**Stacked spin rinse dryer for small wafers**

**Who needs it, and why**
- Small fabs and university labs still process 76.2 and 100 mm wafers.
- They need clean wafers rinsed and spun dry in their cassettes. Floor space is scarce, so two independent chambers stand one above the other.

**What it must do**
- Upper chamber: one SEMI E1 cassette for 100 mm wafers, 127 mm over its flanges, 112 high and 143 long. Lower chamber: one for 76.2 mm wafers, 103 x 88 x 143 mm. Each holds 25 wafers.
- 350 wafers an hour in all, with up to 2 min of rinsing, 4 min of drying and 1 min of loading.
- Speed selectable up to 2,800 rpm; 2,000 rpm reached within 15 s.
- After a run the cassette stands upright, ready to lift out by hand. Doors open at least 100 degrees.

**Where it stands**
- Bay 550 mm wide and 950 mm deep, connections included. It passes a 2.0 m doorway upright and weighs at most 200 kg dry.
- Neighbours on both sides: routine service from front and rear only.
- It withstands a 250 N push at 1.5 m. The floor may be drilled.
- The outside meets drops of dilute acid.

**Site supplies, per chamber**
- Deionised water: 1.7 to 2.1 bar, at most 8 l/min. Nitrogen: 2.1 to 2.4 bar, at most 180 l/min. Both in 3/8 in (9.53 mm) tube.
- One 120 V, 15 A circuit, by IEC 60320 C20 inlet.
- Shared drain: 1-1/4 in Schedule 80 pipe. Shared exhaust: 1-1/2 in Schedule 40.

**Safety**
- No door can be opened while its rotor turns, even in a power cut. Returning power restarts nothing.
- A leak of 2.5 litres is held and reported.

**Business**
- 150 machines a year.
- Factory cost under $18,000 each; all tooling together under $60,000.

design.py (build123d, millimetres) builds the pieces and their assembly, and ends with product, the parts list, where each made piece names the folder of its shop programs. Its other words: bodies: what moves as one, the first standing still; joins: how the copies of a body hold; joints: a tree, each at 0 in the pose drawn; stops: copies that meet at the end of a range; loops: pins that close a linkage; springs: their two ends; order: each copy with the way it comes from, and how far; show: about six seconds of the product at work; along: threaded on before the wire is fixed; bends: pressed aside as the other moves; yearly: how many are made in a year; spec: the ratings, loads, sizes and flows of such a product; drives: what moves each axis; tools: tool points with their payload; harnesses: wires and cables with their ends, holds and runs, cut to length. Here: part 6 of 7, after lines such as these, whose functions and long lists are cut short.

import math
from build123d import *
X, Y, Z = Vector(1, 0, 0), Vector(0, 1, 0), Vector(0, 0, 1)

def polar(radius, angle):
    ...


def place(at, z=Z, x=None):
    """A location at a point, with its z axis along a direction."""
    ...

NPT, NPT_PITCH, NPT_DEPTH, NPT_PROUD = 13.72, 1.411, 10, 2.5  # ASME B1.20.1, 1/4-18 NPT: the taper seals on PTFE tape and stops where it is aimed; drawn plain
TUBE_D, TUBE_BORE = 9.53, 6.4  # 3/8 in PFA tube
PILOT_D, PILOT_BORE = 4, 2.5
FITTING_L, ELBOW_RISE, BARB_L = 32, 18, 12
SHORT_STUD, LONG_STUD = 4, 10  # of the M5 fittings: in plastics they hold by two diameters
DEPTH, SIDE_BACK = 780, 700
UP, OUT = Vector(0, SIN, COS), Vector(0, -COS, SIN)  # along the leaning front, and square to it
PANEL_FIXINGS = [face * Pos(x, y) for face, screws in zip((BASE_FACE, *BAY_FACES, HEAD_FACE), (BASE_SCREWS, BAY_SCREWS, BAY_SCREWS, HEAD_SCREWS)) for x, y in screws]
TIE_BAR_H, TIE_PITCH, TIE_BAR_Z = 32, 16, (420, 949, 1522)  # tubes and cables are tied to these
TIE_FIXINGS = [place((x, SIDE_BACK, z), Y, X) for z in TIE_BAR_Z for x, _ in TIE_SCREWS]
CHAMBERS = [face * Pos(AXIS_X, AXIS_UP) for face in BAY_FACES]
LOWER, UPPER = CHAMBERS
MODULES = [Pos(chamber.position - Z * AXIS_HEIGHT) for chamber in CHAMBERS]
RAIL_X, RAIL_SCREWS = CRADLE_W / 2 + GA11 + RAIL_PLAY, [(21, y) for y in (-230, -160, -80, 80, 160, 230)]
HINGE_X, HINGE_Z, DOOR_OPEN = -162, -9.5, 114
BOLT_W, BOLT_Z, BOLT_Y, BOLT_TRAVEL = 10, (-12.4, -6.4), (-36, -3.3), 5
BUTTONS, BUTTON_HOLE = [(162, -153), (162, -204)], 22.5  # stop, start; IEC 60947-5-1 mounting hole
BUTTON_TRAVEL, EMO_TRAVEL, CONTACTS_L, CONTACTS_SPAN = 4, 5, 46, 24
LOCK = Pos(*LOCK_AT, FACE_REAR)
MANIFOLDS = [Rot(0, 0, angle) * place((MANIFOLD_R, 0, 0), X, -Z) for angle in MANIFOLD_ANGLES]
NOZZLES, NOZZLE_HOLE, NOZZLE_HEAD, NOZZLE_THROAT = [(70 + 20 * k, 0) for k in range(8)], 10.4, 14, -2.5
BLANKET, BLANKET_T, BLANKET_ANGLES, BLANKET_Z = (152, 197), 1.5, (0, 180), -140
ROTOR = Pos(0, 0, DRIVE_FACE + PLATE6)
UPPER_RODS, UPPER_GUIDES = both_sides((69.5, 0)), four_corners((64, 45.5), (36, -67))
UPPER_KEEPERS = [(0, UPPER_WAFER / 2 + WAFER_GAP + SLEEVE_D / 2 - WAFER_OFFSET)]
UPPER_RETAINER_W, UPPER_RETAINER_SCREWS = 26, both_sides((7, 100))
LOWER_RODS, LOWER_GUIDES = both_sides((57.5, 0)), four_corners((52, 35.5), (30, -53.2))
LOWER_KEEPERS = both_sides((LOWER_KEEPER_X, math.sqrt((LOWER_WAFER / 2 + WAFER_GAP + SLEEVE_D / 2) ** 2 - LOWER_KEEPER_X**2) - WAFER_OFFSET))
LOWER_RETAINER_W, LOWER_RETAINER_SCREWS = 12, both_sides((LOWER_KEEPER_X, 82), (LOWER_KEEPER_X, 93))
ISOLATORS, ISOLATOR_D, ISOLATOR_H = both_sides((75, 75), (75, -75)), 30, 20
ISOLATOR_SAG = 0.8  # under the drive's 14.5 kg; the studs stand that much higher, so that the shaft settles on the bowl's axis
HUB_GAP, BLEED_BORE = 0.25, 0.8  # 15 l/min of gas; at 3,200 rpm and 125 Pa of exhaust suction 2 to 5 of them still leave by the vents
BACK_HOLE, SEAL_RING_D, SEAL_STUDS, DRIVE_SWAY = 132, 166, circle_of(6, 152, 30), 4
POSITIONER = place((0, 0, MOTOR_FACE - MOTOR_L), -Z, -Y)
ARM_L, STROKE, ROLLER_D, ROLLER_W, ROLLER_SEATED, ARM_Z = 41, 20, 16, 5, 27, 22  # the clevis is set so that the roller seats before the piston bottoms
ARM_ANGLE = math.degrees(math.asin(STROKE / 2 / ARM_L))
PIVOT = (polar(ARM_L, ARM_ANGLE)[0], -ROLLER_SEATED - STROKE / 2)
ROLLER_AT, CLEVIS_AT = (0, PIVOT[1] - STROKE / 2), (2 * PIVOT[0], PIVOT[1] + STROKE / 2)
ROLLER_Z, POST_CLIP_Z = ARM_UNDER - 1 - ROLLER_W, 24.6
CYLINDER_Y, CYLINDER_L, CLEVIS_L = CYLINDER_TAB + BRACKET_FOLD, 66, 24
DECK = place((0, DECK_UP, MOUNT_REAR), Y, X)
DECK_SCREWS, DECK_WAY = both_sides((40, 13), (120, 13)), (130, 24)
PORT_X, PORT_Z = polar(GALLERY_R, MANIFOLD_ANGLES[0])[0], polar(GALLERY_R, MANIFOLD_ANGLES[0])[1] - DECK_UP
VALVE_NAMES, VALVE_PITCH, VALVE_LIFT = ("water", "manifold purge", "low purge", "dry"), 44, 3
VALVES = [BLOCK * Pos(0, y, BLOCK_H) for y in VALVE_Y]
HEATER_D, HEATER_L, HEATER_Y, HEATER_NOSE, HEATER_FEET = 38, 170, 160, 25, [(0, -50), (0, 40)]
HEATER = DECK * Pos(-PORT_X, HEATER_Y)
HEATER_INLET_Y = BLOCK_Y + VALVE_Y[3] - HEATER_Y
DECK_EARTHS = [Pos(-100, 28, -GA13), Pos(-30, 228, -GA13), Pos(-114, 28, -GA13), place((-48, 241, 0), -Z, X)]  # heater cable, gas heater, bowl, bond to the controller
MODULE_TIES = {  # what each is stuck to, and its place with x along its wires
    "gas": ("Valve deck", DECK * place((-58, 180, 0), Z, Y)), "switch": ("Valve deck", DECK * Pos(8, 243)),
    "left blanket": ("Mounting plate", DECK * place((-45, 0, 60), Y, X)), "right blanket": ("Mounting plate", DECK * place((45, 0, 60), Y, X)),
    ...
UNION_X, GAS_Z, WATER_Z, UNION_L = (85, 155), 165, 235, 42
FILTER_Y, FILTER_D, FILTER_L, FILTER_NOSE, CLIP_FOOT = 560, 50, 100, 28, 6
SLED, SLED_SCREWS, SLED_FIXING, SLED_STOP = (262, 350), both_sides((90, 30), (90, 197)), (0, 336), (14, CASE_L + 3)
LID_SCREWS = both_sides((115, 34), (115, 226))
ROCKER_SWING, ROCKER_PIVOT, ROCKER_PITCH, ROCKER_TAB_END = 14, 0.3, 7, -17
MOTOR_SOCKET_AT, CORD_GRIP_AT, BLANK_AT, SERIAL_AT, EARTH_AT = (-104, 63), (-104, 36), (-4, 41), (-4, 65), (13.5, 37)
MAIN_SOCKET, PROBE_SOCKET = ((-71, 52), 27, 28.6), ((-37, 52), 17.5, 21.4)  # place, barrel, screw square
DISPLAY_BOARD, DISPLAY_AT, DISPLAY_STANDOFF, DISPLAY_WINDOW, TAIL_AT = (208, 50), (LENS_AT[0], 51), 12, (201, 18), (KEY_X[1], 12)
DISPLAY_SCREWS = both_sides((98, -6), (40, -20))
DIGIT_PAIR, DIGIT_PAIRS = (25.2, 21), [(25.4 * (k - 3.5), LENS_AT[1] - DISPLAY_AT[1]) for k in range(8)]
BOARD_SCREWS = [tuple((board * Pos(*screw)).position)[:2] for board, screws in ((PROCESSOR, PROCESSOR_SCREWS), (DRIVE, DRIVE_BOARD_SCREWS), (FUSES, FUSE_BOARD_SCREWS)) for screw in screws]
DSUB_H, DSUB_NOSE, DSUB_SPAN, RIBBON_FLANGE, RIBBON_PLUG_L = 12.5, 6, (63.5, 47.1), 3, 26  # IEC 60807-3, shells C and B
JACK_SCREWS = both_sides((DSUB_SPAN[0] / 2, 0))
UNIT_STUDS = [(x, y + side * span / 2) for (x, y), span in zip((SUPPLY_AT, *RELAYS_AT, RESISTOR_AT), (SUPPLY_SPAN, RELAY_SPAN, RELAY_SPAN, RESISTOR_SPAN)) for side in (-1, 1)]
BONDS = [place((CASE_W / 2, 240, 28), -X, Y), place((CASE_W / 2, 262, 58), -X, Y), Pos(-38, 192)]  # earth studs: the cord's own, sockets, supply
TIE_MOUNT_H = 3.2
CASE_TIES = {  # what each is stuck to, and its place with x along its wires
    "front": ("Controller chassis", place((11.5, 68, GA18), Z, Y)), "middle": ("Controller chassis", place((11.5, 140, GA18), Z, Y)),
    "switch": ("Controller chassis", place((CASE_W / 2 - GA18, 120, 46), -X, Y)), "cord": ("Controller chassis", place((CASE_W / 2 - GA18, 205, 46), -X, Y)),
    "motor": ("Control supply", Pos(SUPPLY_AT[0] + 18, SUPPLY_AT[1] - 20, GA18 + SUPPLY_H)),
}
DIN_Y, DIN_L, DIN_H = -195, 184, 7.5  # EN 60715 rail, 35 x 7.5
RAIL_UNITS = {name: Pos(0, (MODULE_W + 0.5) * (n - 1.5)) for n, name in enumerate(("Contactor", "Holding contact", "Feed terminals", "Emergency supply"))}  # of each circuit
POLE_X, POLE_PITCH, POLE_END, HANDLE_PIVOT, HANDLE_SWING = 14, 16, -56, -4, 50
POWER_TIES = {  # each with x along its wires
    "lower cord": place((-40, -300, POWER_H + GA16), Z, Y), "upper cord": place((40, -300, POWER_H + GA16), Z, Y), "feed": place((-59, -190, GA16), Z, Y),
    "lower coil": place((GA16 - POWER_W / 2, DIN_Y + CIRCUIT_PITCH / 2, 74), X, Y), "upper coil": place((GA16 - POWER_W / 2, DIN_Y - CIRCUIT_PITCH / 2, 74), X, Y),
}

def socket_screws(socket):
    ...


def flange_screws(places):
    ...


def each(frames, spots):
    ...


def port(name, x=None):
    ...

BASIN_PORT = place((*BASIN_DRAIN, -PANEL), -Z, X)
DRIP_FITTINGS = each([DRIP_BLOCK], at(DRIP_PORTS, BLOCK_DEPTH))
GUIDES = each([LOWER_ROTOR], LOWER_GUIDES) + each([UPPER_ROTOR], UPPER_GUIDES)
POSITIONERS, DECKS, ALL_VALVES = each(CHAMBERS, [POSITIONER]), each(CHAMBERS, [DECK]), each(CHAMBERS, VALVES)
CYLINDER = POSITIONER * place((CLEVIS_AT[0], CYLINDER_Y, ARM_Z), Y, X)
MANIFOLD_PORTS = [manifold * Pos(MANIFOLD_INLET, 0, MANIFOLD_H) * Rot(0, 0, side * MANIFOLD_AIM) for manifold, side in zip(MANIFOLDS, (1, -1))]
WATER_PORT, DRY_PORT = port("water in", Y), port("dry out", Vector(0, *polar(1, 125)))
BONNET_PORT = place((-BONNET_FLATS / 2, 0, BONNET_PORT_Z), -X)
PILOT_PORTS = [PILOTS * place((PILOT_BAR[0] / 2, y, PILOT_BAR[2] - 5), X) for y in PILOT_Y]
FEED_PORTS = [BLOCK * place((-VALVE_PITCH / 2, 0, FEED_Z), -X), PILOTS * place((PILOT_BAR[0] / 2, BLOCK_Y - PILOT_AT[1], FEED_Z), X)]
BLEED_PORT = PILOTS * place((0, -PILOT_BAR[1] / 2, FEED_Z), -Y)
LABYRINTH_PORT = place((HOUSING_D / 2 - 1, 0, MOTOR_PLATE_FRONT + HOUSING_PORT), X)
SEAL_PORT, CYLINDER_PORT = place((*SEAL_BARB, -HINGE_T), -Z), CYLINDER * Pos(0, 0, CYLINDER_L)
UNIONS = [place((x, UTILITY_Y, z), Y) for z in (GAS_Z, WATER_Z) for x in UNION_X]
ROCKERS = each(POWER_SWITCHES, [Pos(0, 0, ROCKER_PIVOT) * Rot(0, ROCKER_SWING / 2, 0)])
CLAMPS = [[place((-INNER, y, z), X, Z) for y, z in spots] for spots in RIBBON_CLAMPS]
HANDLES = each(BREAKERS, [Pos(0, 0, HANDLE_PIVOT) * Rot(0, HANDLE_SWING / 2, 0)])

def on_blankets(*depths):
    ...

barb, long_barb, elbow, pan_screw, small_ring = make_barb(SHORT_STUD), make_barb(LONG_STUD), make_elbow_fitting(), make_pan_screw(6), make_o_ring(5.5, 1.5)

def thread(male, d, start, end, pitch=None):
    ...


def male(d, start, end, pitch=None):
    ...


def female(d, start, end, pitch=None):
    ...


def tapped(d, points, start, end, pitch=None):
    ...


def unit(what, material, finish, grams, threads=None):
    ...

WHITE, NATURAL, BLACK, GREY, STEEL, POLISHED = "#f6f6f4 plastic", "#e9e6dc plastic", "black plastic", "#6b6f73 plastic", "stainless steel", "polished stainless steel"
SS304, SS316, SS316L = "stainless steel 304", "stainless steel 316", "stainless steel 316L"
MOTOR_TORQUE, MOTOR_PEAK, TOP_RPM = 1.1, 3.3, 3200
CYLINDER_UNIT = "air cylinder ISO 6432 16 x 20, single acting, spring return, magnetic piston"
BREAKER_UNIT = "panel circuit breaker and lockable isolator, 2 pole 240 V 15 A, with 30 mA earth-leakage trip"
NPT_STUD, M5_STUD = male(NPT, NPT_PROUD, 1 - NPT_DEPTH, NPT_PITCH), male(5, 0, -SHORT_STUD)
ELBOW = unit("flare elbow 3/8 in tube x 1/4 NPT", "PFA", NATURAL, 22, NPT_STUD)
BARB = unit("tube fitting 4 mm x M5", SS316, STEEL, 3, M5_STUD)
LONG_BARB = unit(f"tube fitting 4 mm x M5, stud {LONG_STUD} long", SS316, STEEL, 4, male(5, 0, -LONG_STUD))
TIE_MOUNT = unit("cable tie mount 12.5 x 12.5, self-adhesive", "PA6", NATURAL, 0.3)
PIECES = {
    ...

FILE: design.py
    "Motor mount": unit("rubber isolator 30 x 20, 70 Shore A, M8 hole and M8 stud cut to 6", "rubber NR", "black rubber", 35, male(8, 0, -6) + tapped(8, [(ISOLATOR_SAG, 0)], ISOLATOR_H, ISOLATOR_H - 8)),
    "Cylinder barrel": unit(CYLINDER_UNIT, SS304, STEEL, 60, male(16, 0, -16, 1.5) + female(5, CYLINDER_L, CYLINDER_L - 6)),
    "Cylinder rod": unit(CYLINDER_UNIT, SS304, STEEL, 20, male(6, CLEVIS_AT[1] + CLEVIS_L / 2 + 1 - CYLINDER_Y, -17)),
    "Park switch": unit("cylinder reed switch 24 V 0.5 A, normally open, with band clip and leads", "PA6", BLACK, 8),
    "Clevis": unit("clevis DIN 71752 G 6 x 12", SS304, STEEL, 15, female(6, CLEVIS_L, CLEVIS_L / 2)),
    "Clevis pin": unit("grooved clevis pin 6 x 12", SS304, STEEL, 4),
    "Optical fork": unit("slotted optical switch 5 V, 3.2 mm gap", "PC", BLACK, 1),
    "Manifold plug": unit("pipe plug 1/4 NPT", "PVDF", NATURAL, 4, NPT_STUD),
    **dict.fromkeys(("Block fitting", "Basin fitting", "Drip fitting"), unit("flare fitting 3/8 in tube x 1/4 NPT", "PFA", NATURAL, 14, NPT_STUD)),
    **{f"{where} elbow": ELBOW for where in ("Water", "Gas", "Manifold")},
    "Check valve": unit("screw-in check valve cartridge M5, FKM poppet, opens at 0.07 bar", "PVDF", NATURAL, 0.5, male(5, 0, -LONG_STUD)),
    **{f"{where} barb": BARB for where in ("Cylinder", "Pilot")},
    **{f"{where} barb": LONG_BARB for where in ("Seal", "Labyrinth", "Bonnet", "Feed")},
    "Bleed restrictor": unit(f"tube fitting 4 mm x M5 with {BLEED_BORE} mm orifice", SS316, STEEL, 3, M5_STUD),
    "Supply pressure switch": unit("pressure switch 1.4 bar, normally open, 24 V 1 A, 1/4 NPT", SS316, STEEL, 60, NPT_STUD),
    "Heater pressure switch": unit("pressure switch 0.55 bar, normally open, 250 V 5 A, 1/4 NPT, sealed IP67 with leads", "PVDF", NATURAL, 35, NPT_STUD),
    "Solenoid valve": unit("solenoid valve 3/2 normally closed 24 V 0.7 W, manifold stud M5", SS304, STEEL, 65, M5_STUD),
    "Gas heater": unit("in-line nitrogen heater 120 V 375 W with thermostat and thermal cut-out", SS316L, STEEL, 620, tapped(5, HEATER_FEET, 0, 12)),
    "Terminal strip": unit("enclosed spring-clamp terminal block 6 way 300 V 20 A, finger-safe, with jumper", "PA6 V0", BLACK, 40),
    "Resistivity probe": unit("resistivity cell 0.01/cm, 1/4 NPT", "titanium grade 2", STEEL, 70, male(NPT, NPT_PROUD, -12, NPT_PITCH)),
    **dict.fromkeys(("Drain coupling", "Stack coupling"), unit("flexible pipe coupling for 1-1/4 in pipe, a worm-drive hose clip at each end", "PVC", BLACK, 90)),
    "Drain tee": unit("solvent socket tee 1-1/4 in, ASTM D2466", "PVC", GREY, 150),
    "Drain elbow": unit("solvent socket elbow 1-1/4 in, ASTM D2466", "PVC", GREY, 120),
    "Exhaust elbow": unit("solvent socket reducing elbow 1-1/2 x 1-1/4 in, ASTM D2466", "PVC", GREY, 130),
    "Bulkhead union": unit("flare bulkhead union 3/8 in tube, M20 x 1.5", "PFA", NATURAL, 40, male(20, 0, -16, 1.5)),
    "Union nut": unit("bulkhead nut M20 x 1.5", "PVDF", NATURAL, 4, female(20, 0, 6, 1.5)),
    "Gas filter": unit("disposable gas filter 0.05 micron, 3/8 in flare ends", "PP", NATURAL, 120),
    "Filter clip": unit("snap-in pipe clip 50 mm", "PP", GREY, 12),
    "Keypad": unit("membrane keypad, 5 keys 24 V, self-adhesive", "PC", "#14141c plastic", 25),
    "LED display": unit("LED display LTP-3784E, 2 characters of 14 segments, red, 2 V 20 mA", "PC", "#d0202c plastic", 4),
    "Signal socket": unit("D-sub 37 socket, right-angled, M3 posts", "PBT-GF30", "#2f6fb5 plastic", 18, [thread(False, 3, (x, DSUB_NOSE, DSUB_H / 2), (x, 0, DSUB_H / 2)) for x, _ in JACK_SCREWS]),
    "Host socket": unit("D-sub 25 socket, right-angled, M3 posts", "PBT-GF30", BLACK, 13),
    "Ribbon plug": unit("D-sub 37 plug for ribbon cable, with strain relief", "PBT-GF30", "#3f86cf plastic", 16),
    **{f"{where} tie mount": TIE_MOUNT for where in ("Case", "Module", "Power")},
    "Ribbon clamp": unit("flat cable clamp 51 mm, screw mount", "PA6", GREY, 4),
    "Control supply": unit("enclosed power supply 120 V to 24 V 1.9 A 45 W", "aluminium 5052-H32", "aluminium", 290),
    "Heater relay": unit("solid-state relay 240 V 10 A, input 3 to 32 V", "PBT-GF30 V0", BLACK, 85),
    "Brake resistor": unit("aluminium-housed resistor 50 ohm 50 W with leads", "aluminium 6063-T6", "brass", 60),
    "Chamber socket": unit("circular plastic receptacle, shell 17, 9 pins 13 A", "PA6-GF30 V0", BLACK, 18, tapped(3, socket_screws(((0, 0), *MAIN_SOCKET[1:])), 0, -4) + male(MAIN_SOCKET[1], 5, 13, 1.27)),
    "Probe socket": unit("circular plastic receptacle, shell 11, 4 pins", "PA6-GF30 V0", BLACK, 8, tapped(3, socket_screws(((0, 0), *PROBE_SOCKET[1:])), 0, -4) + male(PROBE_SOCKET[1], 5, 13, 1.27)),
    "Motor socket": unit("circular metal receptacle M20, 9 pins 7 A", "zinc", "chrome", 25, male(20, 0, -14, 1) + male(19, 5, 13, 1)),
    "Motor socket nut": unit("panel nut M20 x 1", "brass C360", "chrome", 5, female(20, 0, 4, 1)),
    "Chamber plug": unit("circular plastic plug, shell 17, 9 pins, with cable clamp", "PA6-GF30 V0", BLACK, 35, female(MAIN_SOCKET[1], 5, 13, 1.27)),

    "Probe plug": unit("circular plastic plug, shell 11, 4 pins, with cable clamp", "PA6-GF30 V0", BLACK, 15, female(PROBE_SOCKET[1], 5, 13, 1.27)),
    "Motor plug": unit("circular metal plug, 9 pins 7 A, with cable clamp", "zinc", "chrome", 45, female(19, 5, 13, 1)),
    "Cord grip": unit("snap-in strain relief bush for a 14 mm hole", "PA6", BLACK, 2),
    "Blanking plug": unit("snap-in blanking plug for a 20 mm hole", "PA6", BLACK, 2),
    "DIN rail": unit(f"DIN rail 35 x 7.5, {DIN_L} long", "galvanised steel DX51D", "zinc steel", 65),
    "Feed terminals": unit("clip-on double-level terminal block 2 pole 300 V 20 A, each upper level fed through a fuse T1A", "PA6 V0", GREY, 55),
    "Holding contact": unit("clip-on auxiliary contact for the contactor, 1 NO 24 V 2 A", "PA6 V0", "#d8d8d4 plastic", 40),
    "Contactor": unit("clip-on contactor 2 pole 240 V 20 A, coil 24 V 2 W", "PA6 V0", "#d8d8d4 plastic", 130),
    "Emergency supply": unit("clip-on power supply 120 V to 24 V 15 W", "PC V0", "#55595d plastic", 80),
    "Mains inlet": unit("appliance inlet IEC 60320 C20 250 V 16 A", "PA6 V0", BLACK, 20),
    "Mains outlet": unit("appliance outlet IEC 60320 C19 250 V 16 A", "PA6 V0", BLACK, 25),
    "Emergency socket": unit("M12 panel socket, 4 pins 4 A, with leads", "brass C360", "chrome", 18, male(16, 0, -12, 1.5)),
    "Leak socket": unit("M12 panel socket, 8 pins 2 A, with solder cups", "brass C360", "chrome", 14, male(16, 0, -12, 1.5)),
    "Breaker": unit(BREAKER_UNIT, "PA6 V0", BLACK, 170, tapped(3, flange_screws([(0, 0)]), 0, -6)),
    "Breaker handle": unit(BREAKER_UNIT, "PA6", WHITE, 3),
}


# ---- What moves, what is joined, and the order of assembly
UNITS, WALLS, HOOD_SIDES = ("lower", "upper"), ["Left wall-1", "Right wall-1"], ["Left hood side-1", "Right hood side-1"]
KERBS, COVERS = ["Front kerb-1", "Rear kerb-1"], ["Lower cover-1", "Upper cover-1", "Head cover-1"]


def named(piece, count=1, k=0):
    """The copies of a piece in unit k, where each unit has count of them."""
    return [f"{piece}-{count * k + n + 1}" for n in range(count)]


def ones(k, *pieces):
    return [f"{piece}-{k + 1}" for piece in pieces]


def point(frame, x=0, y=0, z=0):
    return [round(v, 3) for v in (frame * Pos(x, y, z)).position]


def way(frame, direction=Z):
    return [round(v, 6) for v in (frame * Pos(direction)).position - frame.position]


def put(names, direction=None, travel=60, frame=Location()):
    return {"put": names, **({"from": way(frame, direction), "travel": travel} if direction else {})}


def lead(names, *moves):
    """A step of several straight moves, from the place outward."""
    return {"put": names, "path": [[round(v, 3) for v in move] for move in moves]}


def group(name, *steps):
    return {"group": name, "steps": list(steps)}


def joined(how, firsts, seconds):
    return [[a, b, how] for a in firsts for b in seconds]


def paired(how, firsts, seconds):
    return [[a, b, how] for a, b in zip(firsts, seconds)]


def mounts(where, ties, k=0):
    """The copy of each tie mount, by its name."""
    return dict(zip(ties, named(f"{where} tie mount", len(ties), k)))


def stuck(where, ties, k):
    return [[copy, *ones(k, ties[name][0]), "glue"] for name, copy in mounts(where, ties, k).items()]


def rotor_copies(k):
    def share(piece, lower, upper):
        names = named(piece, len(lower) + len(upper))
        return names[len(lower):] if k else names[:len(lower)]

    title = UNITS[k].title()
    return {"plate": [f"{title} rotor plate-1"], "ring": [f"{title} rotor ring-1"], "retainers": named(f"{title} retainer", len((LOWER_KEEPERS, UPPER_KEEPERS)[k])),
            "rods": share("Support rod", LOWER_RODS, UPPER_RODS), "caps": share("Rod cap", LOWER_KEEPERS, UPPER_KEEPERS),
            "guides": share("Cassette guide", 2 * LOWER_GUIDES, 2 * UPPER_GUIDES), "guide lugs": share("Guide lug", LOWER_GUIDES, UPPER_GUIDES),
            "keepers": share("Retaining rod", LOWER_KEEPERS, UPPER_KEEPERS), "sleeves": share("Rod sleeve", LOWER_KEEPERS, UPPER_KEEPERS),
            "screws": share("Retainer screw", LOWER_RETAINER_SCREWS, UPPER_RETAINER_SCREWS)}


def valves(k):
    """Each process valve of unit k: its joint, the index of its copies, and its place."""
    return [(f"{UNITS[k]} {name} valve", 4 * k + n, CHAMBERS[k] * VALVES[n]) for n, name in enumerate(VALVE_NAMES)]


def chamber_bodies(k):
    name = UNITS[k]
    return {
        f"{name} door": ones(k, "Door", "Window", "Door seal", "Window O-ring", "Door magnet", "Door striker", "Door pull") + named("Door plug", 2, k) + named("Window screw", 6, k) + named("Pull screw", 2, k),
        f"{name} rotor": sum(rotor_copies(k).values(), []) + named("Rotor screw", 4, k) + named("Disc screw", 2, k)
        + ones(k, "Motor shaft", "Shaft key", "Drive plate", "Cap O-ring", "Shaft cap", "Shaft screw", "Heart cam", "Cam screw", "Speed disc", "Counterweight"),
        f"{name} piston": ones(k, "Cylinder rod", "Clevis nut", "Clevis", "Clevis pin", "Clevis clip"),
        f"{name} arm": ones(k, "Positioner arm", "Roller washer", "Roller inner ring", "Roller screw"),
        f"{name} roller": ones(k, "Roller outer ring"),
        f"{name} lock": ones(k, "Lock bolt"),
        f"{name} start": ones(k, "Start button"),
        f"{name} stop": ones(k, "Stop button"),
        f"{name} power": ones(k, "Power rocker"),
        f"{name} breaker": ones(k, "Breaker handle"),
        **{valve: ones(n, "Valve stem", "Piston O-ring", "Stem O-ring", "Valve diaphragm") for valve, n, _ in valves(k)},
    }


def joint(name, kind, frame, axis=Z, span=None, carrier="frame", **more):
    return {"name": name, "type": kind, "on": carrier, "moves": name, "at": point(frame), "axis": way(frame, axis), **({"range": span} if span else {}), **more}


def chamber_joints(k):
    name, chamber, positioner = UNITS[k], CHAMBERS[k], POSITIONERS[k]
    return [
        joint(f"{name} rotor", "hinge", chamber * ROTOR),
        joint(f"{name} door", "hinge", chamber * Pos(HINGE_X, 0, HINGE_Z), -Y, [0, DOOR_OPEN], holds_by="hand", after={f"{name} lock": BOLT_TRAVEL}),
        joint(f"{name} lock", "slide", chamber * LOCK * Pos(0, sum(BOLT_Y) / 2, sum(BOLT_Z) / 2), -Y, [0, BOLT_TRAVEL]),
        joint(f"{name} piston", "slide", chamber * CYLINDER, -Z, [0, STROKE]),
        joint(f"{name} arm", "hinge", positioner * Pos(*PIVOT, ARM_Z), -Z, [0, round(2 * ARM_ANGLE, 2)]),
        joint(f"{name} roller", "hinge", positioner * Pos(*ROLLER_AT, ROLLER_Z), carrier=f"{name} arm"),
        # The buttons keep no setting: a spring in each body pushes them back out
        joint(f"{name} stop", "slide", chamber * Pos(*BUTTONS[0]), -Z, [0, BUTTON_TRAVEL], holds_by=ones(k, "Stop body", "Stop button")),
        joint(f"{name} start", "slide", chamber * Pos(*BUTTONS[1]), -Z, [0, BUTTON_TRAVEL], holds_by=ones(k, "Start body", "Start button")),
        joint(f"{name} power", "hinge", ROCKERS[k], -Y, [0, ROCKER_SWING], holds_by=ones(k, "Power switch", "Power rocker")),
        joint(f"{name} breaker", "hinge", HANDLES[k], -Y, [0, HANDLE_SWING], holds_by=ones(k, "Breaker", "Breaker handle")),
        *[joint(valve, "slide", frame, Z, [0, VALVE_LIFT]) for valve, _, frame in valves(k)],
    ]


def chamber_stops(k):
    door = f"{UNITS[k]} door"
    return [{"joint": door, "at": 0, "between": ones(k, "Door", "Door stop")},
            {"joint": door, "at": DOOR_OPEN, "between": [*ones(k, "Door"), f"{UNITS[k].title()} panel-1"]},
            *[{"joint": valve, "at": 0, "between": ones(n, "Valve diaphragm") + ones(k, "Valve block")} for valve, n, _ in valves(k)],
            *[{"joint": valve, "at": VALVE_LIFT, "between": ones(n, "Valve stem", "Valve cap")} for valve, n, _ in valves(k)]]


def chamber_drives(k):
    """The motor gives 373 W at 3,200 rpm. Pistons are rated at 2.1 bar and peak at 2.4; the cylinder's own spring takes 13 N."""
    return [{"joint": f"{UNITS[k]} rotor", "by": ones(k, "Motor case", "Motor shaft"), "rated": MOTOR_TORQUE, "peak": MOTOR_PEAK, "speed": TOP_RPM * 6, "brake": False},
            {"joint": f"{UNITS[k]} piston", "by": ones(k, "Cylinder barrel", "Cylinder rod"), "rated": 29, "peak": 35, "speed": 100, "brake": False},
            {"joint": f"{UNITS[k]} lock", "by": ones(k, "Door lock", "Lock bolt"), "rated": 2, "peak": 4, "speed": 100, "brake": False},
            *[{"joint": valve, "by": ones(n, "Valve bonnet", "Valve stem"), "rated": 158, "peak": 181, "speed": 60, "brake": False} for valve, n, _ in valves(k)]]


def chamber_joins(k):
    rotor = rotor_copies(k)
    return [
        *joined("weld", ones(k, "Chamber shelf"), WALLS),
        [*ones(k, "Shelf lip", "Chamber shelf"), "weld"],
        *joined("weld", ones(k, "Cradle"), ones(k, "Mounting plate") + named("Cradle runner", 2, k)),
        *joined("press", named("Cradle nut", 2, k), ones(k, "Cradle")),
        *joined("weld", ones(k, "Bowl shell"), ones(k, "Bowl back", "Face plate", "Trough", "Trough end")),
        *joined("weld", ones(k, "Bowl back"), ones(k, "Trough", "Bowl outlet") + named("Bowl stud", 4, k) + named("Seal stud", len(SEAL_STUDS), k)),
        *paired("press", named("Swirl insert", len(NOZZLES), k), named("Nozzle", len(NOZZLES), k)),
        *joined("weld", ones(k, "Trough"), ones(k, "Trough end")),
        [*ones(k, "Bowl earth stud", "Face plate"), "weld"],
        *joined("snap", named("Loom bush", 2, k) + ones(k, "Lead bush"), ones(k, "Mounting plate")),
        [*ones(k, "Deck bush", "Valve deck"), "snap"],
        *joined("glue", named("Blanket heater", 2, k), ones(k, "Bowl shell")),
        *joined("weld", named("Thermostat stud", 8, k), ones(k, "Bowl shell")),
        [*ones(k, "Drain box", "Drain spigot"), "weld"],
        [*ones(k, "Chip tray", "Trough"), "rests"],
        *joined("clamp", ones(k, "Drain coupling"), ones(k, "Drain spigot", "Branch pipe")),
        *joined("glue", ones(k, "Drain tee"), [*ones(k, "Branch pipe"), f"Downpipe-{k + 2}", ("Standpipe-1", "Vent pipe-1")[k]]),
        *joined("clamp", ones(k, "Stack coupling"), [f"Downpipe-{k + 2}", ("Downpipe-1", "Standpipe-1")[k]]),
        *joined("weld", named("Door plug", 2, k), ones(k, "Door")),
        [*ones(k, "Upper hinge pin", "Upper hinge block"), "press"],
        [*ones(k, "Pivot post", "Positioner bracket"), "weld"],
        *joined("press", named("Sensor standoff", 2, k), ones(k, "Positioner bracket")),
        *joined("press", named("Interface standoff", 4, k) + named("Strip nut", 2, k) + named("Deck earth stud", len(DECK_EARTHS), k), ones(k, "Valve deck")),
        *stuck("Module", MODULE_TIES, k),
        [*ones(k, "Optical fork", "Sensor board"), "solder"],
        [*ones(k, "Park switch", "Cylinder barrel"), "clamp"],
        *paired("snap", named("Valve diaphragm", len(VALVES), k), named("Valve stem", len(VALVES), k)),
        *joined("weld", rotor["plate"], rotor["rods"] + rotor["guides"] + rotor["keepers"]),
        *paired("weld", rotor["guides"][::2], rotor["guides"][1::2]),
        *paired("weld", rotor["guides"][::2] + rotor["guides"][1::2], 2 * rotor["guide lugs"]),
        *joined("weld", rotor["ring"], rotor["rods"] + rotor["guide lugs"]),
        *paired("press", rotor["keepers"], rotor["caps"]),
    ]


def controller_joins(k):
    chassis = ones(k, "Controller chassis")
    pressed = [copy for piece, spots in (("Lid nut", LID_SCREWS), ("Sled nut", SLED_SCREWS), ("Display standoff", DISPLAY_SCREWS), ("Board standoff", BOARD_SCREWS), ("Unit stud", UNIT_STUDS),
                                         ("Earth stud", [EARTH_AT]), ("Inner earth stud", BONDS)) for copy in named(piece, len(spots), k)]
    return [*joined("press", pressed, chassis),
            *joined("glue", ones(k, "Keypad", "Display lens"), chassis),
            *joined("snap", ones(k, "Power switch", "Cord grip", "Blanking plug"), chassis),
            *joined("solder", ones(k, "Signal socket", "Host socket"), ones(k, "Processor board")),
            *joined("solder", named("LED display", len(DIGIT_PAIRS), k), ones(k, "Display board")),
            *stuck("Case", CASE_TIES, k)]


def rail_units():
    return [copy for piece in RAIL_UNITS for copy in named(piece, 2)]


def cabinet_joins():
    return [*joined("weld", WALLS, ["Floor-1", "Head shelf-1", "Top-1"]),
            *joined("weld", KERBS, ["Floor-1", *WALLS]), ["Drip block-1", "Floor-1", "weld"],
            *paired("weld", named("Tie block", len(TIE_FIXINGS)), WALLS * len(TIE_FIXINGS)),
            *joined("weld", ["Divider-1"], ["Head shelf-1", "Controller shelf-1", "Top-1"]),
            ["Controller shelf-1", WALLS[0], "weld"],
            *paired("weld", named("Panel block", len(PANEL_FIXINGS)), WALLS * len(PANEL_FIXINGS)),
            *[join for side in range(2) for join in joined("weld", named("Hood tab", 3, side), [WALLS[side]])],
            *joined("weld", ["Hood back-1", "Hood top-1"], HOOD_SIDES),
            *joined("glue", ["Drain elbow-1"], ["Downpipe-1", "Outlet pipe-1"]),
            *joined("glue", ["Exhaust elbow-1"], ["Vent pipe-1", "Exhaust pipe-1"]),
            *paired("clamp", named("Filter clip", 2), named("Gas filter", 2)),
            *joined("press", named("Power lid nut", 4) + named("Power box nut", 4) + named("Inlet nut", 4) + named("Outlet nut", 4) + named("Power stud", 2) + named("Power earth stud", 4), ["Power box-1"]),
            *[[copy, "Power box lid-1" if "cord" in name else "Power box-1", "glue"] for name, copy in mounts("Power", POWER_TIES).items()],
            *joined("clamp", rail_units(), ["DIN rail-1"])]


def chamber_order(k):
    """A whole module is built on the bench."""
    name, chamber, rotor = UNITS[k], CHAMBERS[k], rotor_copies(k)

    def fit(piece, direction=None, travel=60, count=1, frame=Location(), index=k):
        names = piece if isinstance(piece, list) else [f"@{name} {piece[1:]}"] if piece[0] == "@" else named(piece, count, index)
        return put(names, direction, travel, chamber * frame)

    def rear(piece, direction=None, travel=60, count=1):
        return fit(piece, direction, travel, count, POSITIONER)

    def deck(piece, direction=None, travel=60, count=1):
        return fit(piece, direction, travel, count, DECK)

    def manifold(side):
        where = dict(frame=MANIFOLDS[side], index=2 * k + side)
        nozzles = ([f"@{copy}" for copy in named("nozzle", len(NOZZLES), k)], named("Gas nozzle", len(NOZZLES), k))[side]
        return [fit("Manifold gasket", Z, **where), fit("Spray manifold", Z, **where), fit(nozzles, -Z, 30, frame=MANIFOLDS[side]), fit("Manifold plug", X, **where), fit("Manifold elbow", Z, **where)]

    def blanket(*pieces):
        return [fit(piece, Z, 30, count, frame, 2 * k + side) for side, frame in enumerate(on_blankets(BLANKET_Z)) for piece, count in pieces]

    def nozzle(n):
        return group(f"nozzle-{n + 1}", put(ones(n, "Nozzle")), fit(ones(n, "Swirl insert"), Z, 20, frame=MANIFOLDS[0]))

    def bonnet(n):
        return [group(f"stem {n + 1}", put(ones(n, "Valve stem")), deck(ones(n, "Stem O-ring"), -Z), deck(ones(n, "Piston O-ring"), Z)),
                group(f"bonnet {n + 1}", put(ones(n, "Valve bonnet")), deck([f"@stem {n + 1}"], Z, 80), deck(ones(n, "Valve diaphragm"), -Z)), deck([f"@bonnet {n + 1}"], Z)]

    fittings, feeds, shroud_screws = named("Block fitting", 2, k), named("Feed barb", 2, k), named("Shroud screw", 4, k)
    plugs, pin_rings = (named(piece, 2, k) for piece in ("Door plug", "Hinge O-ring"))
    studs, nuts = (named(piece, len(DECK_EARTHS), k) for piece in ("Deck earth stud", "Deck earth nut"))
    return group(
        f"{name} module",
        fit("Cradle"), fit("Cradle runner", -Z, 30, 2), fit("Mounting plate", Y, 400), fit("Cradle nut", -Z, 20, 2), fit(named("Loom bush", 2, k) + ones(k, "Lead bush"), -Z),
        group(f"{name} drain box", fit("Drain box"), fit("Drain spigot", -Z), fit("Resistivity probe", -X, 80), fit("Outlet O-ring", Z),
              fit("Lid gasket", Y), fit("Drain box lid", Y), fit("Drain lid screw", Y, 30, 4)),
        fit("@drain box", Y, 420), fit("Drain box screw", Z, 30, 2), fit("Motor mount", -Z, 30, 4),
        group(f"{name} bowl", fit("Bowl shell"), fit("Trough", -Y), fit("Trough end", -Y),
              group(f"{name} bowl back", fit("Bowl back"), fit("Bowl outlet", -Z)), fit("@bowl back", -Z), fit("Bowl stud", -Z, 30, 4), fit("Face plate", Z),
              fit("Seal stud", -Z, 30, len(SEAL_STUDS)), *blanket(("Thermostat stud", 4)), fit("Bowl earth stud", -Z, 30), fit("Bowl earth nut", -Z, 30),
              *[nozzle(len(NOZZLES) * k + n) for n in range(len(NOZZLES))], *manifold(0), *manifold(1),
              *blanket(("Blanket heater", 1), ("Thermostat", 1), ("Thermal cut-out", 1), ("Thermostat nut", 4)),
              fit("Door switch", -Z, 15), fit("Door switch screw", -Z, 15, 2), fit(ones(k, "Door lock", "Lock bolt"), X), fit("Door lock screw", -Z, 15, 2), fit("Door stop", Z),
              fit(ones(k, "Stop body", "Stop button"), Z), fit(ones(k, "Start body", "Start button"), Z), fit(ones(k, "Button contacts", "Start contacts"), -Z, 30),
              fit("Bowl seal", -Z), fit("Seal ring", -Z), fit("Seal nut", -Z, 30, len(SEAL_STUDS))),
        fit("@bowl", Z, 300), fit("Face screw", Z, 30, 2), fit("Bowl washer", -Z, 30, 4), fit("Bowl nut", -Z, 30, 4), lead(ones(k, "Chip tray"), UP * 60, OUT * 260),
        group(f"{name} drive", fit(ones(k, "Motor case", "Motor shaft")), fit("Shaft key", Y), fit("Motor plate", Z, 80), fit("Motor screw", -Z, 30, 4),
              fit("Seal housing", Z, 80), fit("Housing screw", Z, 50, 4), fit("Labyrinth barb", X, 60),
              fit("Drive plate", Z, 80), fit("Cap O-ring", Z), fit("Shaft cap", Z), fit("Shaft screw", Z),
              group(f"{name} bracket", rear("Positioner bracket"), rear("Pivot post", Z), rear("Sensor standoff", Y, 20, 2)),
              rear("@bracket", Z), rear("Bracket screw", Z, 60, 4),
              rear(ones(k, "Cylinder barrel", "Cylinder rod"), Y), rear("Cylinder nut", -Y, 40), rear("Park switch", Y), rear("Cylinder barb", Y), rear("Clevis nut", -Y), rear("Clevis", -Y),
              rear("Heart cam", Z), rear("Cam screw", -Y, 80),
              group(f"{name} sensor", rear("Sensor board"), rear("Optical fork", -Y)), rear("@sensor", Z), rear("Sensor screw", -Y, 130, 2),
              group(f"{name} arm", rear("Positioner arm"), rear("Roller washer", -Z), rear(ones(k, "Roller inner ring", "Roller outer ring"), -Z), rear("Roller screw", -Z)),
              {**rear("@arm", Z), "turn": {"at": point(POSITIONERS[k], *PIVOT), "axis": way(POSITIONERS[k], -Z), "angle": 25}},
              rear("Pivot clip", -Y, 15), rear("Clevis pin", Z), rear("Clevis clip", -Y, 15),
              rear("Speed disc", -Y, 120), rear("Counterweight", Z, 20), rear("Disc screw", Z, 20, 2),
              rear("Positioner shroud", Z), rear(shroud_screws[:2], -X, 20), rear(shroud_screws[2:], X, 20)),
        fit("@drive", -Z, 200), fit("Mount screw", -Z, 30, 4), fit("Seal collar", Z, 260),
        group(f"{name} deck", deck("Valve deck"), deck("Interface standoff", -Z, 20, 4), deck(studs[:-1], -Z), deck(studs[-1:], Z), deck(nuts[:-1], Z), deck(nuts[-1:], -Z),
              deck("Strip nut", -Z, 20, 2), deck("Deck bush", Z), deck("Interface board", Z), deck("Interface screw", Z, 30, 4),
              group(f"{name} valves", deck("Valve block"), deck("Purge orifice", Z), deck("Check valve", Z), deck("Gas elbow", -X), deck("Water elbow", X),
                    *[step for _, n, _ in valves(k) for step in bonnet(n)], deck("Bonnet screw", Z, 40, 8),
                    deck("Valve spring", Z, 30, 4), deck("Valve cap", Z, 30, 4), deck("Bonnet barb", -X, 20, 4),
                    deck(fittings[:1], -Y), deck(fittings[1:], Y), deck("Supply pressure switch", -X), deck("Heater pressure switch", Y), deck(feeds[:1], -X)),
              deck("@valves", Z), deck("Block screw", -Z, 30, 4),
              group(f"{name} pilots", deck("Pilot manifold"), deck("Solenoid valve", Z, 30, 6), deck("Pilot barb", X, 20, 6), deck(feeds[1:], X), deck("Bleed restrictor", -Y)),
              deck("@pilots", Z, 120), deck("Pilot screw", -Z, 30, 2), deck("Gas heater", Z, 120), deck("Heater screw", -Z, 30, 2), deck("Terminal strip", Z), deck("Strip screw", Z, 30, 2)),
        fit("@deck", -Z, 300), lead(named("Deck screw", 4, k), OUT * -12, UP * 120),
        *[fit([copy], Z, 20, frame=MODULE_TIES[tie][1]) for tie, copy in mounts("Module", MODULE_TIES, k).items()],
        group(f"{name} rotor", fit(rotor["plate"]), fit(rotor["rods"] + rotor["guides"][::2] + rotor["keepers"], Z, 30), fit(rotor["guides"][1::2], Z, 30),
              *[put([lug], Vector(polar(1, 45)), 30, corner) for lug, corner in zip(rotor["guide lugs"], GUIDES[4 * k:])], fit(rotor["ring"], Z),
              fit(rotor["sleeves"], Z, 200), fit(rotor["caps"], Z, 30), fit(rotor["retainers"], Y, 100), fit(rotor["screws"], Z, 30)),
        fit("@rotor", Z, 260), fit("Rotor screw", Z, 260, 4),
        group(f"{name} door", fit("Door"), fit(plugs[:1], -X), fit("Door magnet", -Z), fit(plugs[1:], -Z), fit("Window O-ring", -Z), fit("Window", -Z), fit("Window screw", Z, 40, 6), fit("Door seal", -Z),
              fit("Door striker", -Z), fit("Door pull", X), fit("Pull screw", X, 30, 2),
              group(f"{name} top pin", fit("Upper hinge pin"), fit(pin_rings[:1], Y), fit(pin_rings[1:], -Y)),
              group(f"{name} top hinge", fit("Upper hinge block"), fit("@top pin", -Y), fit("Seal barb", -Z)), fit("@top hinge", Y),
              group(f"{name} foot hinge", fit("Lower hinge block"), fit("Lower hinge pin", Y), fit("Jam nut", -Y)), fit("@foot hinge", -Y)),
        {**fit("@door", Z, 80), "aside": {f"Lock bolt-{k + 1}": way(chamber, Y * -BOLT_TRAVEL)}}, fit("Hinge screw", Z, 40, 4))


def controller_order(k):
    def fit(piece, direction=None, travel=100, count=1):
        return put(named(piece, count, k), direction, travel)

    def inside(names, *moves):
        """Lowered past the chassis's lips, then moved into place."""
        return lead(names, *moves, Z * 100)

    name, lid_nuts, ties, boards = UNITS[k], named("Lid nut", 4, k), mounts("Case", CASE_TIES, k), len(BOARD_SCREWS)
    studs, nuts, relays = named("Inner earth stud", 3, k), named("Inner earth nut", 3, k), named("Heater relay", 2, k)
    return [group(f"{name} controller", fit("Controller chassis"), inside(lid_nuts[::2], Z * -10, X * 30), inside(lid_nuts[1::2], Z * -10, X * -30),
                  fit("Sled nut", Z, 100, 4), fit("Display standoff", -Y, 20, 4), fit("Board standoff", -Z, 20, boards), fit("Unit stud", -Z, 20, 8),
                  fit("Earth stud", -Y, 20), fit("Earth nut", Y, 20), put(studs[:2], X, 20), put(studs[2:], -Z, 20), inside(nuts[:2], X * -30), put(nuts[2:], Z, 100),
                  group(f"{name} sled", fit("Controller sled"), fit("Sled stop screw", Z, 20)), put([f"@{name} sled"], -Z), fit("Sled screw", -Z, 20, 4), fit("Keypad", -Y), fit("Display lens", -Y), put(ones(k, "Power switch", "Power rocker"), -Y),
                  group(f"{name} display", fit("Display board"), *[put([pair], -Y, 20) for pair in named("LED display", len(DIGIT_PAIRS), k)]),
                  inside([f"@{name} display"], Y * 25, X * -DISPLAY_AT[0]), inside(named("Display screw", 4, k), Y * 15, X * -DISPLAY_AT[0]),
                  group(f"{name} processor", fit("Processor board"), put(ones(k, "Signal socket", "Host socket"), Z)), inside([f"@{name} processor"], Z * 5, X * -8),
                  fit("Motor board", Z), fit("Fuse board", Z), fit("Board screw", Z, 100, boards),
                  fit("Control supply", Z), inside(relays[1:], Z * 15, X * -15), put(relays[:1], Z, 100), fit("Brake resistor", Z), fit("Unit nut", Z, 100, 8),
                  put([ties["front"], ties["middle"], ties["motor"]], Z, 100), inside([ties["switch"], ties["cord"]], X * -30),
                  fit("Motor socket", Y), inside(ones(k, "Motor socket nut"), Y * -20, X * -30), inside(ones(k, "Chamber socket", "Probe socket"), Y * -20), fit("Socket screw", Y, 20, 8),
                  fit("Cord grip", Y), fit("Blanking plug", Y), fit("Controller lid", Z), fit("Lid screw", Z, 20, 4)),
            put([f"@{name} controller"], -Y, 400), fit("Controller screw", Z, 20),
            fit("Ribbon plug", Y, 200), fit("Jack screw", Y, 200, 2), put(ones(k, "Chamber plug", "Probe plug", "Motor plug"), Y, 200)]


def power_order():
    ties = mounts("Power", POWER_TIES)
    return [group("power box", put(["Power box-1"]), *[lead(named("Power lid nut", 2, n), Z * -10, Y * inward, Z * 40) for n, inward in enumerate((-30, 30))], put(named("Power box nut", 4), Z, 120),
                  lead(named("Inlet nut", 4), Y * -30, Z * 100), lead(named("Outlet nut", 4), Y * 30, Z * 100),
                  put(named("Power stud", 2) + named("Power earth stud", 4), -Z, 20), put(["DIN rail-1"], Z, 120), put(named("Power nut", 2), Z, 120), lead(named("Power earth nut", 4), Z * 20, Y * 15, Z * 100),
                  put([ties["feed"]], Z, 120), lead([ties["lower coil"], ties["upper coil"]], X * 10, Z * 60),
                  put(["Emergency socket-1"], -Y), lead(["Emergency socket nut-1"], Y * 25, Z * 60), put(["Leak socket-1"], -Z), put(["Leak socket nut-1"], Z, 120),
                  put(named("Mains inlet", 2), Y), put(named("Inlet screw", 4), Y), put(named("Mains outlet", 2), -Y), put(named("Outlet screw", 4), -Y),
                  *[lead(ones(k, "Breaker", "Breaker handle"), Y * -50, Z * 110) for k in range(2)], put(named("Breaker screw", 4), Y),
                  put(rail_units(), Z, 120), put(["Power box lid-1"], Z), put(named("Power lid screw", 4), Z), put([ties["lower cord"], ties["upper cord"]], Z)),
            put(["@power box"], Y, 300), lead(named("Power box screw", 4), Z * -40, Y * 320),
            put(named("Tie bar", len(TIE_BAR_Z)), Y), put(named("Tie bar screw", len(TIE_FIXINGS)), Y)]


def cabinet_order():
    """The carcass is welded lying on its left side."""
    blocks = named("Panel block", len(PANEL_FIXINGS)) + named("Tie block", len(TIE_FIXINGS))
    clamps = len(sum(CLAMPS, []))
    return [put(WALLS[:1]), put(blocks[::2] + named("Hood tab", 3), X), put(named("Ribbon clamp", clamps), X), put(named("Ribbon clamp screw", 2 * clamps), X),
            *[step for k, name in enumerate(UNITS) for step in (group(f"{name} shelf", put(ones(k, "Chamber shelf")), put(ones(k, "Shelf lip"), Z)), put([f"@{name} shelf"], X))],
            put(["Floor-1", "Head shelf-1"], X), put([*KERBS, "Drip block-1"], Z), put(["Divider-1"], Z), put(["Controller shelf-1"], Y, 480), put(["Top-1"], Z),
            group("right wall", put(WALLS[1:]), put(blocks[1::2] + named("Hood tab", 3, 1), -X)), put(["@right wall"], X),
            put(named("Guide rail", 4), Y, 760), lead(named("Rail screw", 4 * len(RAIL_SCREWS)), Z * 120, Y * 760),
            put(named("Foot bar", 2), -Z), put(named("Foot bar washer", 8), Z), put(named("Foot bar screw", 8), Z),
            *[put(ones(n, "Caster fork", "Caster wheel"), -Z) for n in range(4)],
            *[step for n in range(4) for step in (group(f"foot {n + 1}", put(ones(n, "Levelling foot")), put(ones(n, "Foot nut"), Z)), put([f"@foot {n + 1}"], -Z))]]


def service_order():
    def fit(names, direction=None, travel=60):
        return put(names, direction, travel, LOWER)

    rising = ("Downpipe-1", "Stack coupling-1", "Downpipe-2", "Drain tee-1", "Standpipe-1", "Stack coupling-2", "Downpipe-3", "Drain tee-2", "Vent pipe-1", "Exhaust elbow-1")
    return [put(["Leak switch-1"], Z), put(named("Leak switch screw", 2), Z), put(["Leak alarm-1"], Z), put(named("Leak alarm screw", 2), Z), put(named("Filter clip", 2), Z), put(named("Filter clip screw", 2), Z), put(named("Gas filter", 2), Y, 200),
            put(named("Basin fitting", 2), -Z, 20), put(named("Drip fitting", 2), Z, 20), fit(named("Drain coupling", 2), -Z, 40),
            group("drain stack", fit(["Drain elbow-1"]), *[fit([copy], Y) for copy in rising], fit(named("Branch pipe", 2), Z), fit(["Exhaust pipe-1"], -Z)),
            lead(["@drain stack"], OUT * -30, Y * 400), lead(["Stack bracket-1"], Z * 15, Y * 220), lead(named("Stack screw", 2), Z * 40, Y * -560),
            group("utility panel", put(["Utility panel-1"]), put(named("Bulkhead union", 4), Y), put(named("Union nut", 4), -Y)),
            put(["@utility panel"], Y, 130), lead(named("Utility screw", 4), Z * 200, Y * 150),
            put(["Union tray-1"], Y, 200), lead(named("Union tray screw", 2), Z * 200, Y * 150), fit(["Outlet pipe-1"], -Z, 300)]


def skin_order():
    screws, caps, steps = named("Panel screw", len(PANEL_FIXINGS)), named("Screw cap", len(PANEL_FIXINGS)), []
    for n, (panel, out) in enumerate((("Base panel-1", -Y), ("Lower panel-1", OUT), ("@upper panel", OUT), ("Head panel-1", -Y))):
        steps += [put([panel], out, 80), put(screws[4 * n:4 * n + 4], out), put(caps[4 * n:4 * n + 4], out)]
    return [group("upper panel", put(["Upper panel-1"]), put(["Emergency plate-1"], OUT), put(["Emergency body-1", "Emergency mushroom-1"], OUT), put(["Emergency contacts-1"], -OUT)),
            *steps, put(["Sign plate-1"], -Y), put(["Sign screw-1"], -Y),
            group("hood", put(["Hood back-1"]), put(HOOD_SIDES, -Y), put(["Hood top-1"], -Y, 100)), put(["@hood"], Y, 140),
            put(named("Hood screw", 3), -X), put(named("Hood screw", 3, 1), X), put(COVERS, Y), put(named("Cover screw", 4 * len(COVERS)), Y)]


# ---- Tubes and cables
def tube_end(copy, frame, length):
    return {"on": copy, "by": "fitting", "at": point(frame, z=length), "out": way(frame)}


def elbow_end(copy, frame):
    return tube_end(copy, frame * place((0, 0, ELBOW_RISE), X), FITTING_L)


def tube(name, diameter, start, end, after, *route, holds=None):
    """One PFA tube between two fittings; route gives its free lengths, holds and the points that it is led past."""
    bore = TUBE_BORE if diameter == TUBE_D else PILOT_BORE
    return {"name": name, "after": after, "ends": {"a": start, "b": end}, "holds": holds or {}, "runs": [["a", *route, "b"]],
            "cables": [{"kind": f"PFA hose {diameter}x{bore}", "d": diameter, "from": "a", "to": "b"}]}


def ties(diameter, bridges):
    """Cable ties behind the tie bars: for each bar's number, the bridge, counted from the middle."""
    return {f"t{bar}": {"tie": f"Tie bar-{bar}", "at": [TIE_PITCH * bridge, SIDE_BACK + diameter / 2, TIE_BAR_Z[bar - 1]], "along": [0, 0, 1]} for bar, bridge in bridges.items()}


def module_tubes(k):
    chamber, title, bench = CHAMBERS[k], UNITS[k].title(), f"Deck screw-{4 * k + 4}"

    def flare(copy, frame, length=FITTING_L):
        return tube_end(copy, chamber * frame, length)

    def barb(copy, frame):
        return tube_end(copy, chamber * frame, BARB_L)

    def deck(*points):
        return [point(DECKS[k], *spot) for spot in points]

    def bow(side):
        return [point(chamber * MANIFOLDS[side], x, y * (1 - 2 * side), z) for x, y, z in ((232, 22, 22), (165, 44, 38))]

    rinse_in, dry_in = map(elbow_end, named("Manifold elbow", 2, k), each([chamber], MANIFOLD_PORTS))
    rinse_out, (heater, dry_out) = named("Block fitting", 2, k)[0], ones(k, "Gas heater", "Gas elbow")
    pilots = list(map(barb, named("Pilot barb", 6, k), PILOT_PORTS))
    seal, cylinder, bleed, labyrinth = map(barb, ones(k, "Seal barb", "Cylinder barb", "Bleed restrictor", "Labyrinth barb"), (SEAL_PORT, CYLINDER_PORT, BLEED_PORT, LABYRINTH_PORT))
    return [
        tube(f"{title} rinse tube", TUBE_D, flare(rinse_out, port("rinse out")), rinse_in, bench, 210, *bow(0)),
        tube(f"{title} heater tube", TUBE_D, elbow_end(dry_out, chamber * DRY_PORT), flare(heater, HEATER * Pos(0, HEATER_INLET_Y, PORT_Z + HEATER_D / 2), HEATER_NOSE), bench,
             250, *deck((30, 172, 125), (-22, 182, 160), (-72, 214, 138))),
        tube(f"{title} dry tube", TUBE_D, flare(heater, HEATER * place((0, -HEATER_L / 2, PORT_Z), -Y), HEATER_NOSE), dry_in, bench, 222, *bow(1)),
        tube(f"{title} pilot feed", PILOT_D, *map(barb, named("Feed barb", 2, k), FEED_PORTS), bench, 59),
        *[tube(f"{valve.capitalize()} pilot", PILOT_D, pilot, tube_end(f"Bonnet barb-{n + 1}", frame * BONNET_PORT, BARB_L), bench, *route)
          for (valve, n, frame), pilot, route in zip(valves(k), pilots[1:], ([90], [90], [95], [112, *deck((12, 188, 30), (22, 218, 61))]))],
        tube(f"{title} door seal tube", PILOT_D, pilots[0], seal, f"Hinge screw-{4 * k + 4}", 490, *deck((18, 62, 45), (-15, 52, 78), (-100, 45, 72), (-140, 0, 41)), point(chamber, -155, 151, -130)),
        tube(f"{title} positioner tube", PILOT_D, pilots[5], cylinder, bench, 465, *deck((8, 203, 40), (-5, 240, 66), (-60, 280, 30)), point(chamber, -130, 20, -520), point(chamber, -142, -60, -472)),
        tube(f"{title} labyrinth tube", PILOT_D, bleed, labyrinth, bench, 345, *deck((-10, 20, 12), (90, 22, 18), (*DECK_WAY, -2)), point(chamber, 122, 25, -272)),
    ]

def supply_tubes(k):
    """From the utility panel up the service chase; the gas passes its filter first."""
    chamber, title, x, after = CHAMBERS[k], UNITS[k].title(), UNION_X[k], f"Tie bar screw-{len(TIE_FIXINGS)}"
    gas_union, water_union = (tube_end(f"Bulkhead union-{n + 1}", UNIONS[n] * Rot(180, 0, 0), UNION_L) for n in (k, k + 2))
    filter_in, filter_out = (tube_end(f"Gas filter-{k + 1}", place((x, FILTER_Y, GAS_Z), out), FILTER_L / 2 + FILTER_NOSE) for out in (Y, -Y))
    gas_in = tube_end(named("Block fitting", 2, k)[1], chamber * port("gas in"), FITTING_L)
    water_in = elbow_end(f"Water elbow-{k + 1}", chamber * WATER_PORT)
    gas_ties, water_ties = (ties(TUBE_D, bridges) for bridges in (({1: 4}, {1: 7}), ({1: 9, 2: 7}, {1: 11, 2: 10}))[k])
    loop, sweep = [[x, 410, 235], [x - 10, 490, 305], [x - 15, 640, 325]], [x + 10, 665, 290]
    gas_route, water_route = (([515, *loop, "t1", 405], [240, sweep, "t1", 600]), ([515, *loop, "t1", 535, "t2", 385], [240, sweep, "t1", 535, "t2", 560]))[k]
    return [tube(f"{title} filter tube", TUBE_D, gas_union, filter_in, after, 93),
            tube(f"{title} gas supply", TUBE_D, filter_out, gas_in, after, *gas_route, holds=gas_ties),
            tube(f"{title} water supply", TUBE_D, water_union, water_in, after, *water_route, holds=water_ties)]


def basin_tube(k):
    """From a shelf's basin down to the leak pan."""
    start, end = tube_end(f"Basin fitting-{k + 1}", MODULES[k] * BASIN_PORT, FITTING_L), tube_end(f"Drip fitting-{k + 1}", DRIP_FITTINGS[k], FITTING_L)
    route, holds = (([226], None), ([535, "t1", 280], ties(TUBE_D, {1: -8})))[k]
    return tube(f"{UNITS[k].title()} basin drain", TUBE_D, start, end, f"Tie bar screw-{len(TIE_FIXINGS)}", *route, holds=holds)


# Supplies: each chamber has its own 120 V 15 A inlet, which feeds its controller's cord through breaker (also isolator and earth-leakage trip), contactor and outlet.
# Behind each breaker a 24 V 0.6 A supply feeds that chamber's contactor, through one contact each of the emergency button (emergency cable) and the leak switch (leak cable).
# A second contact of each chamber's green button (face loom, leak cable) pulls its contactor in, which then holds itself; the controller comes up idle, and only a new press starts a run.
# The power switch feeds the fuse board (12 A), and that the control supply (0.4 A), the motor board (3.6 A) and the two heater relays.
# The control supply gives 24 V 1.9 A to the processor board, which shares it as 24 V, 5 V for the logic and 5 V for the display, 1 A each.
# Motor (160 V, 3.5 A) and its Hall sensors: motor board, by the motor cable; the brake resistor hangs on the same board,
# which lives on its own bus, and so goes on braking when the mains is cut.
# Gas heater (3.1 A, behind its pressure switch) and blankets (4.8 A, each behind its thermostat and cut-out): heater relays, by the heater cable.
# Resistivity probe: processor board, by the probe cable.
# Solenoids, start, stop, door switch, supply pressure switch and speed sensor: processor board, by the ribbon to the interface board.
# Door lock (24 V, 0.13 A): by the face loom. Its coil lies in series with the park switch (roller seated, rotor upright), the interface board's standstill gate
# (no speed pulse for a second) and an output of its own on the processor board. A second gate cuts the positioner's solenoid off above 95 rpm.
# Door switch and bolt contact lie in series, and feed the motor board's run input, without which its gates keep the bridge from driving.
MAINS_A, DRIVE_A, SUPPLY_A, MOTOR_A, GAS_A, BLANKET_A, LOCK_A, COIL_A, SIGNAL_A = 12, 3.6, 0.4, 3.5, 3.1, 2.4, 0.13, 0.03, 0.01
EARTH_WIRE, SIGNAL_COLOURS, HALL_COLOURS = "AWG14 green-yellow", ("red", "white", "yellow", "black", "violet", "grey"), ("red", "blue", "white", "yellow", "violet")


def loom(name, after, frame, ends, runs, wires=(), holds=None, cables=()):
    """A harness whose runs are led past points, given in a frame; a run's last word is its cover, if it has one."""
    def led(run):
        via = [point(frame, *item) if isinstance(item, tuple) else item for item in run]
        return {"via": via[:-1], "cover": via[-1]} if via[-1] not in {**ends, **(holds or {})} else via

    return {"name": name, "after": after, "ends": ends, "holds": holds or {}, "runs": [led(run) for run in runs], "wires": list(wires), "cables": list(cables)}


def header(board, k, ref, **more):
    return {"board": f"{board} board-{k + 1}", "ref": ref, **more}


def terminal(copy, by, frame, at, out, row=None, **more):
    return {"on": copy, "by": by, "at": point(frame, *at), "out": way(frame, out), **({"row": way(frame, row)} if row else {}), **more}


def ring(stud, frame, sheet, out):
    return terminal(stud, "ring M4", frame, (0, 0, sheet), out, Z)


def tied(copy, frame, diameter):
    return {"tie": copy, "at": point(frame, z=TIE_MOUNT_H + diameter / 2), "along": way(frame, X)}


def breakout(frame, at, along):
    return {"at": point(frame, *at), "along": way(frame, along)}


def pin_to_pin(nets, size, colours, amps, start="a", end="b", first=1):
    """A wire for each net, from pin 1 on at its start, and from pin first on at its end."""
    return [[net, f"{start}.{n + 1}", f"{end}.{n + first}", f"{size} {colour}", amps] for n, (net, colour) in enumerate(zip(nets, colours))]
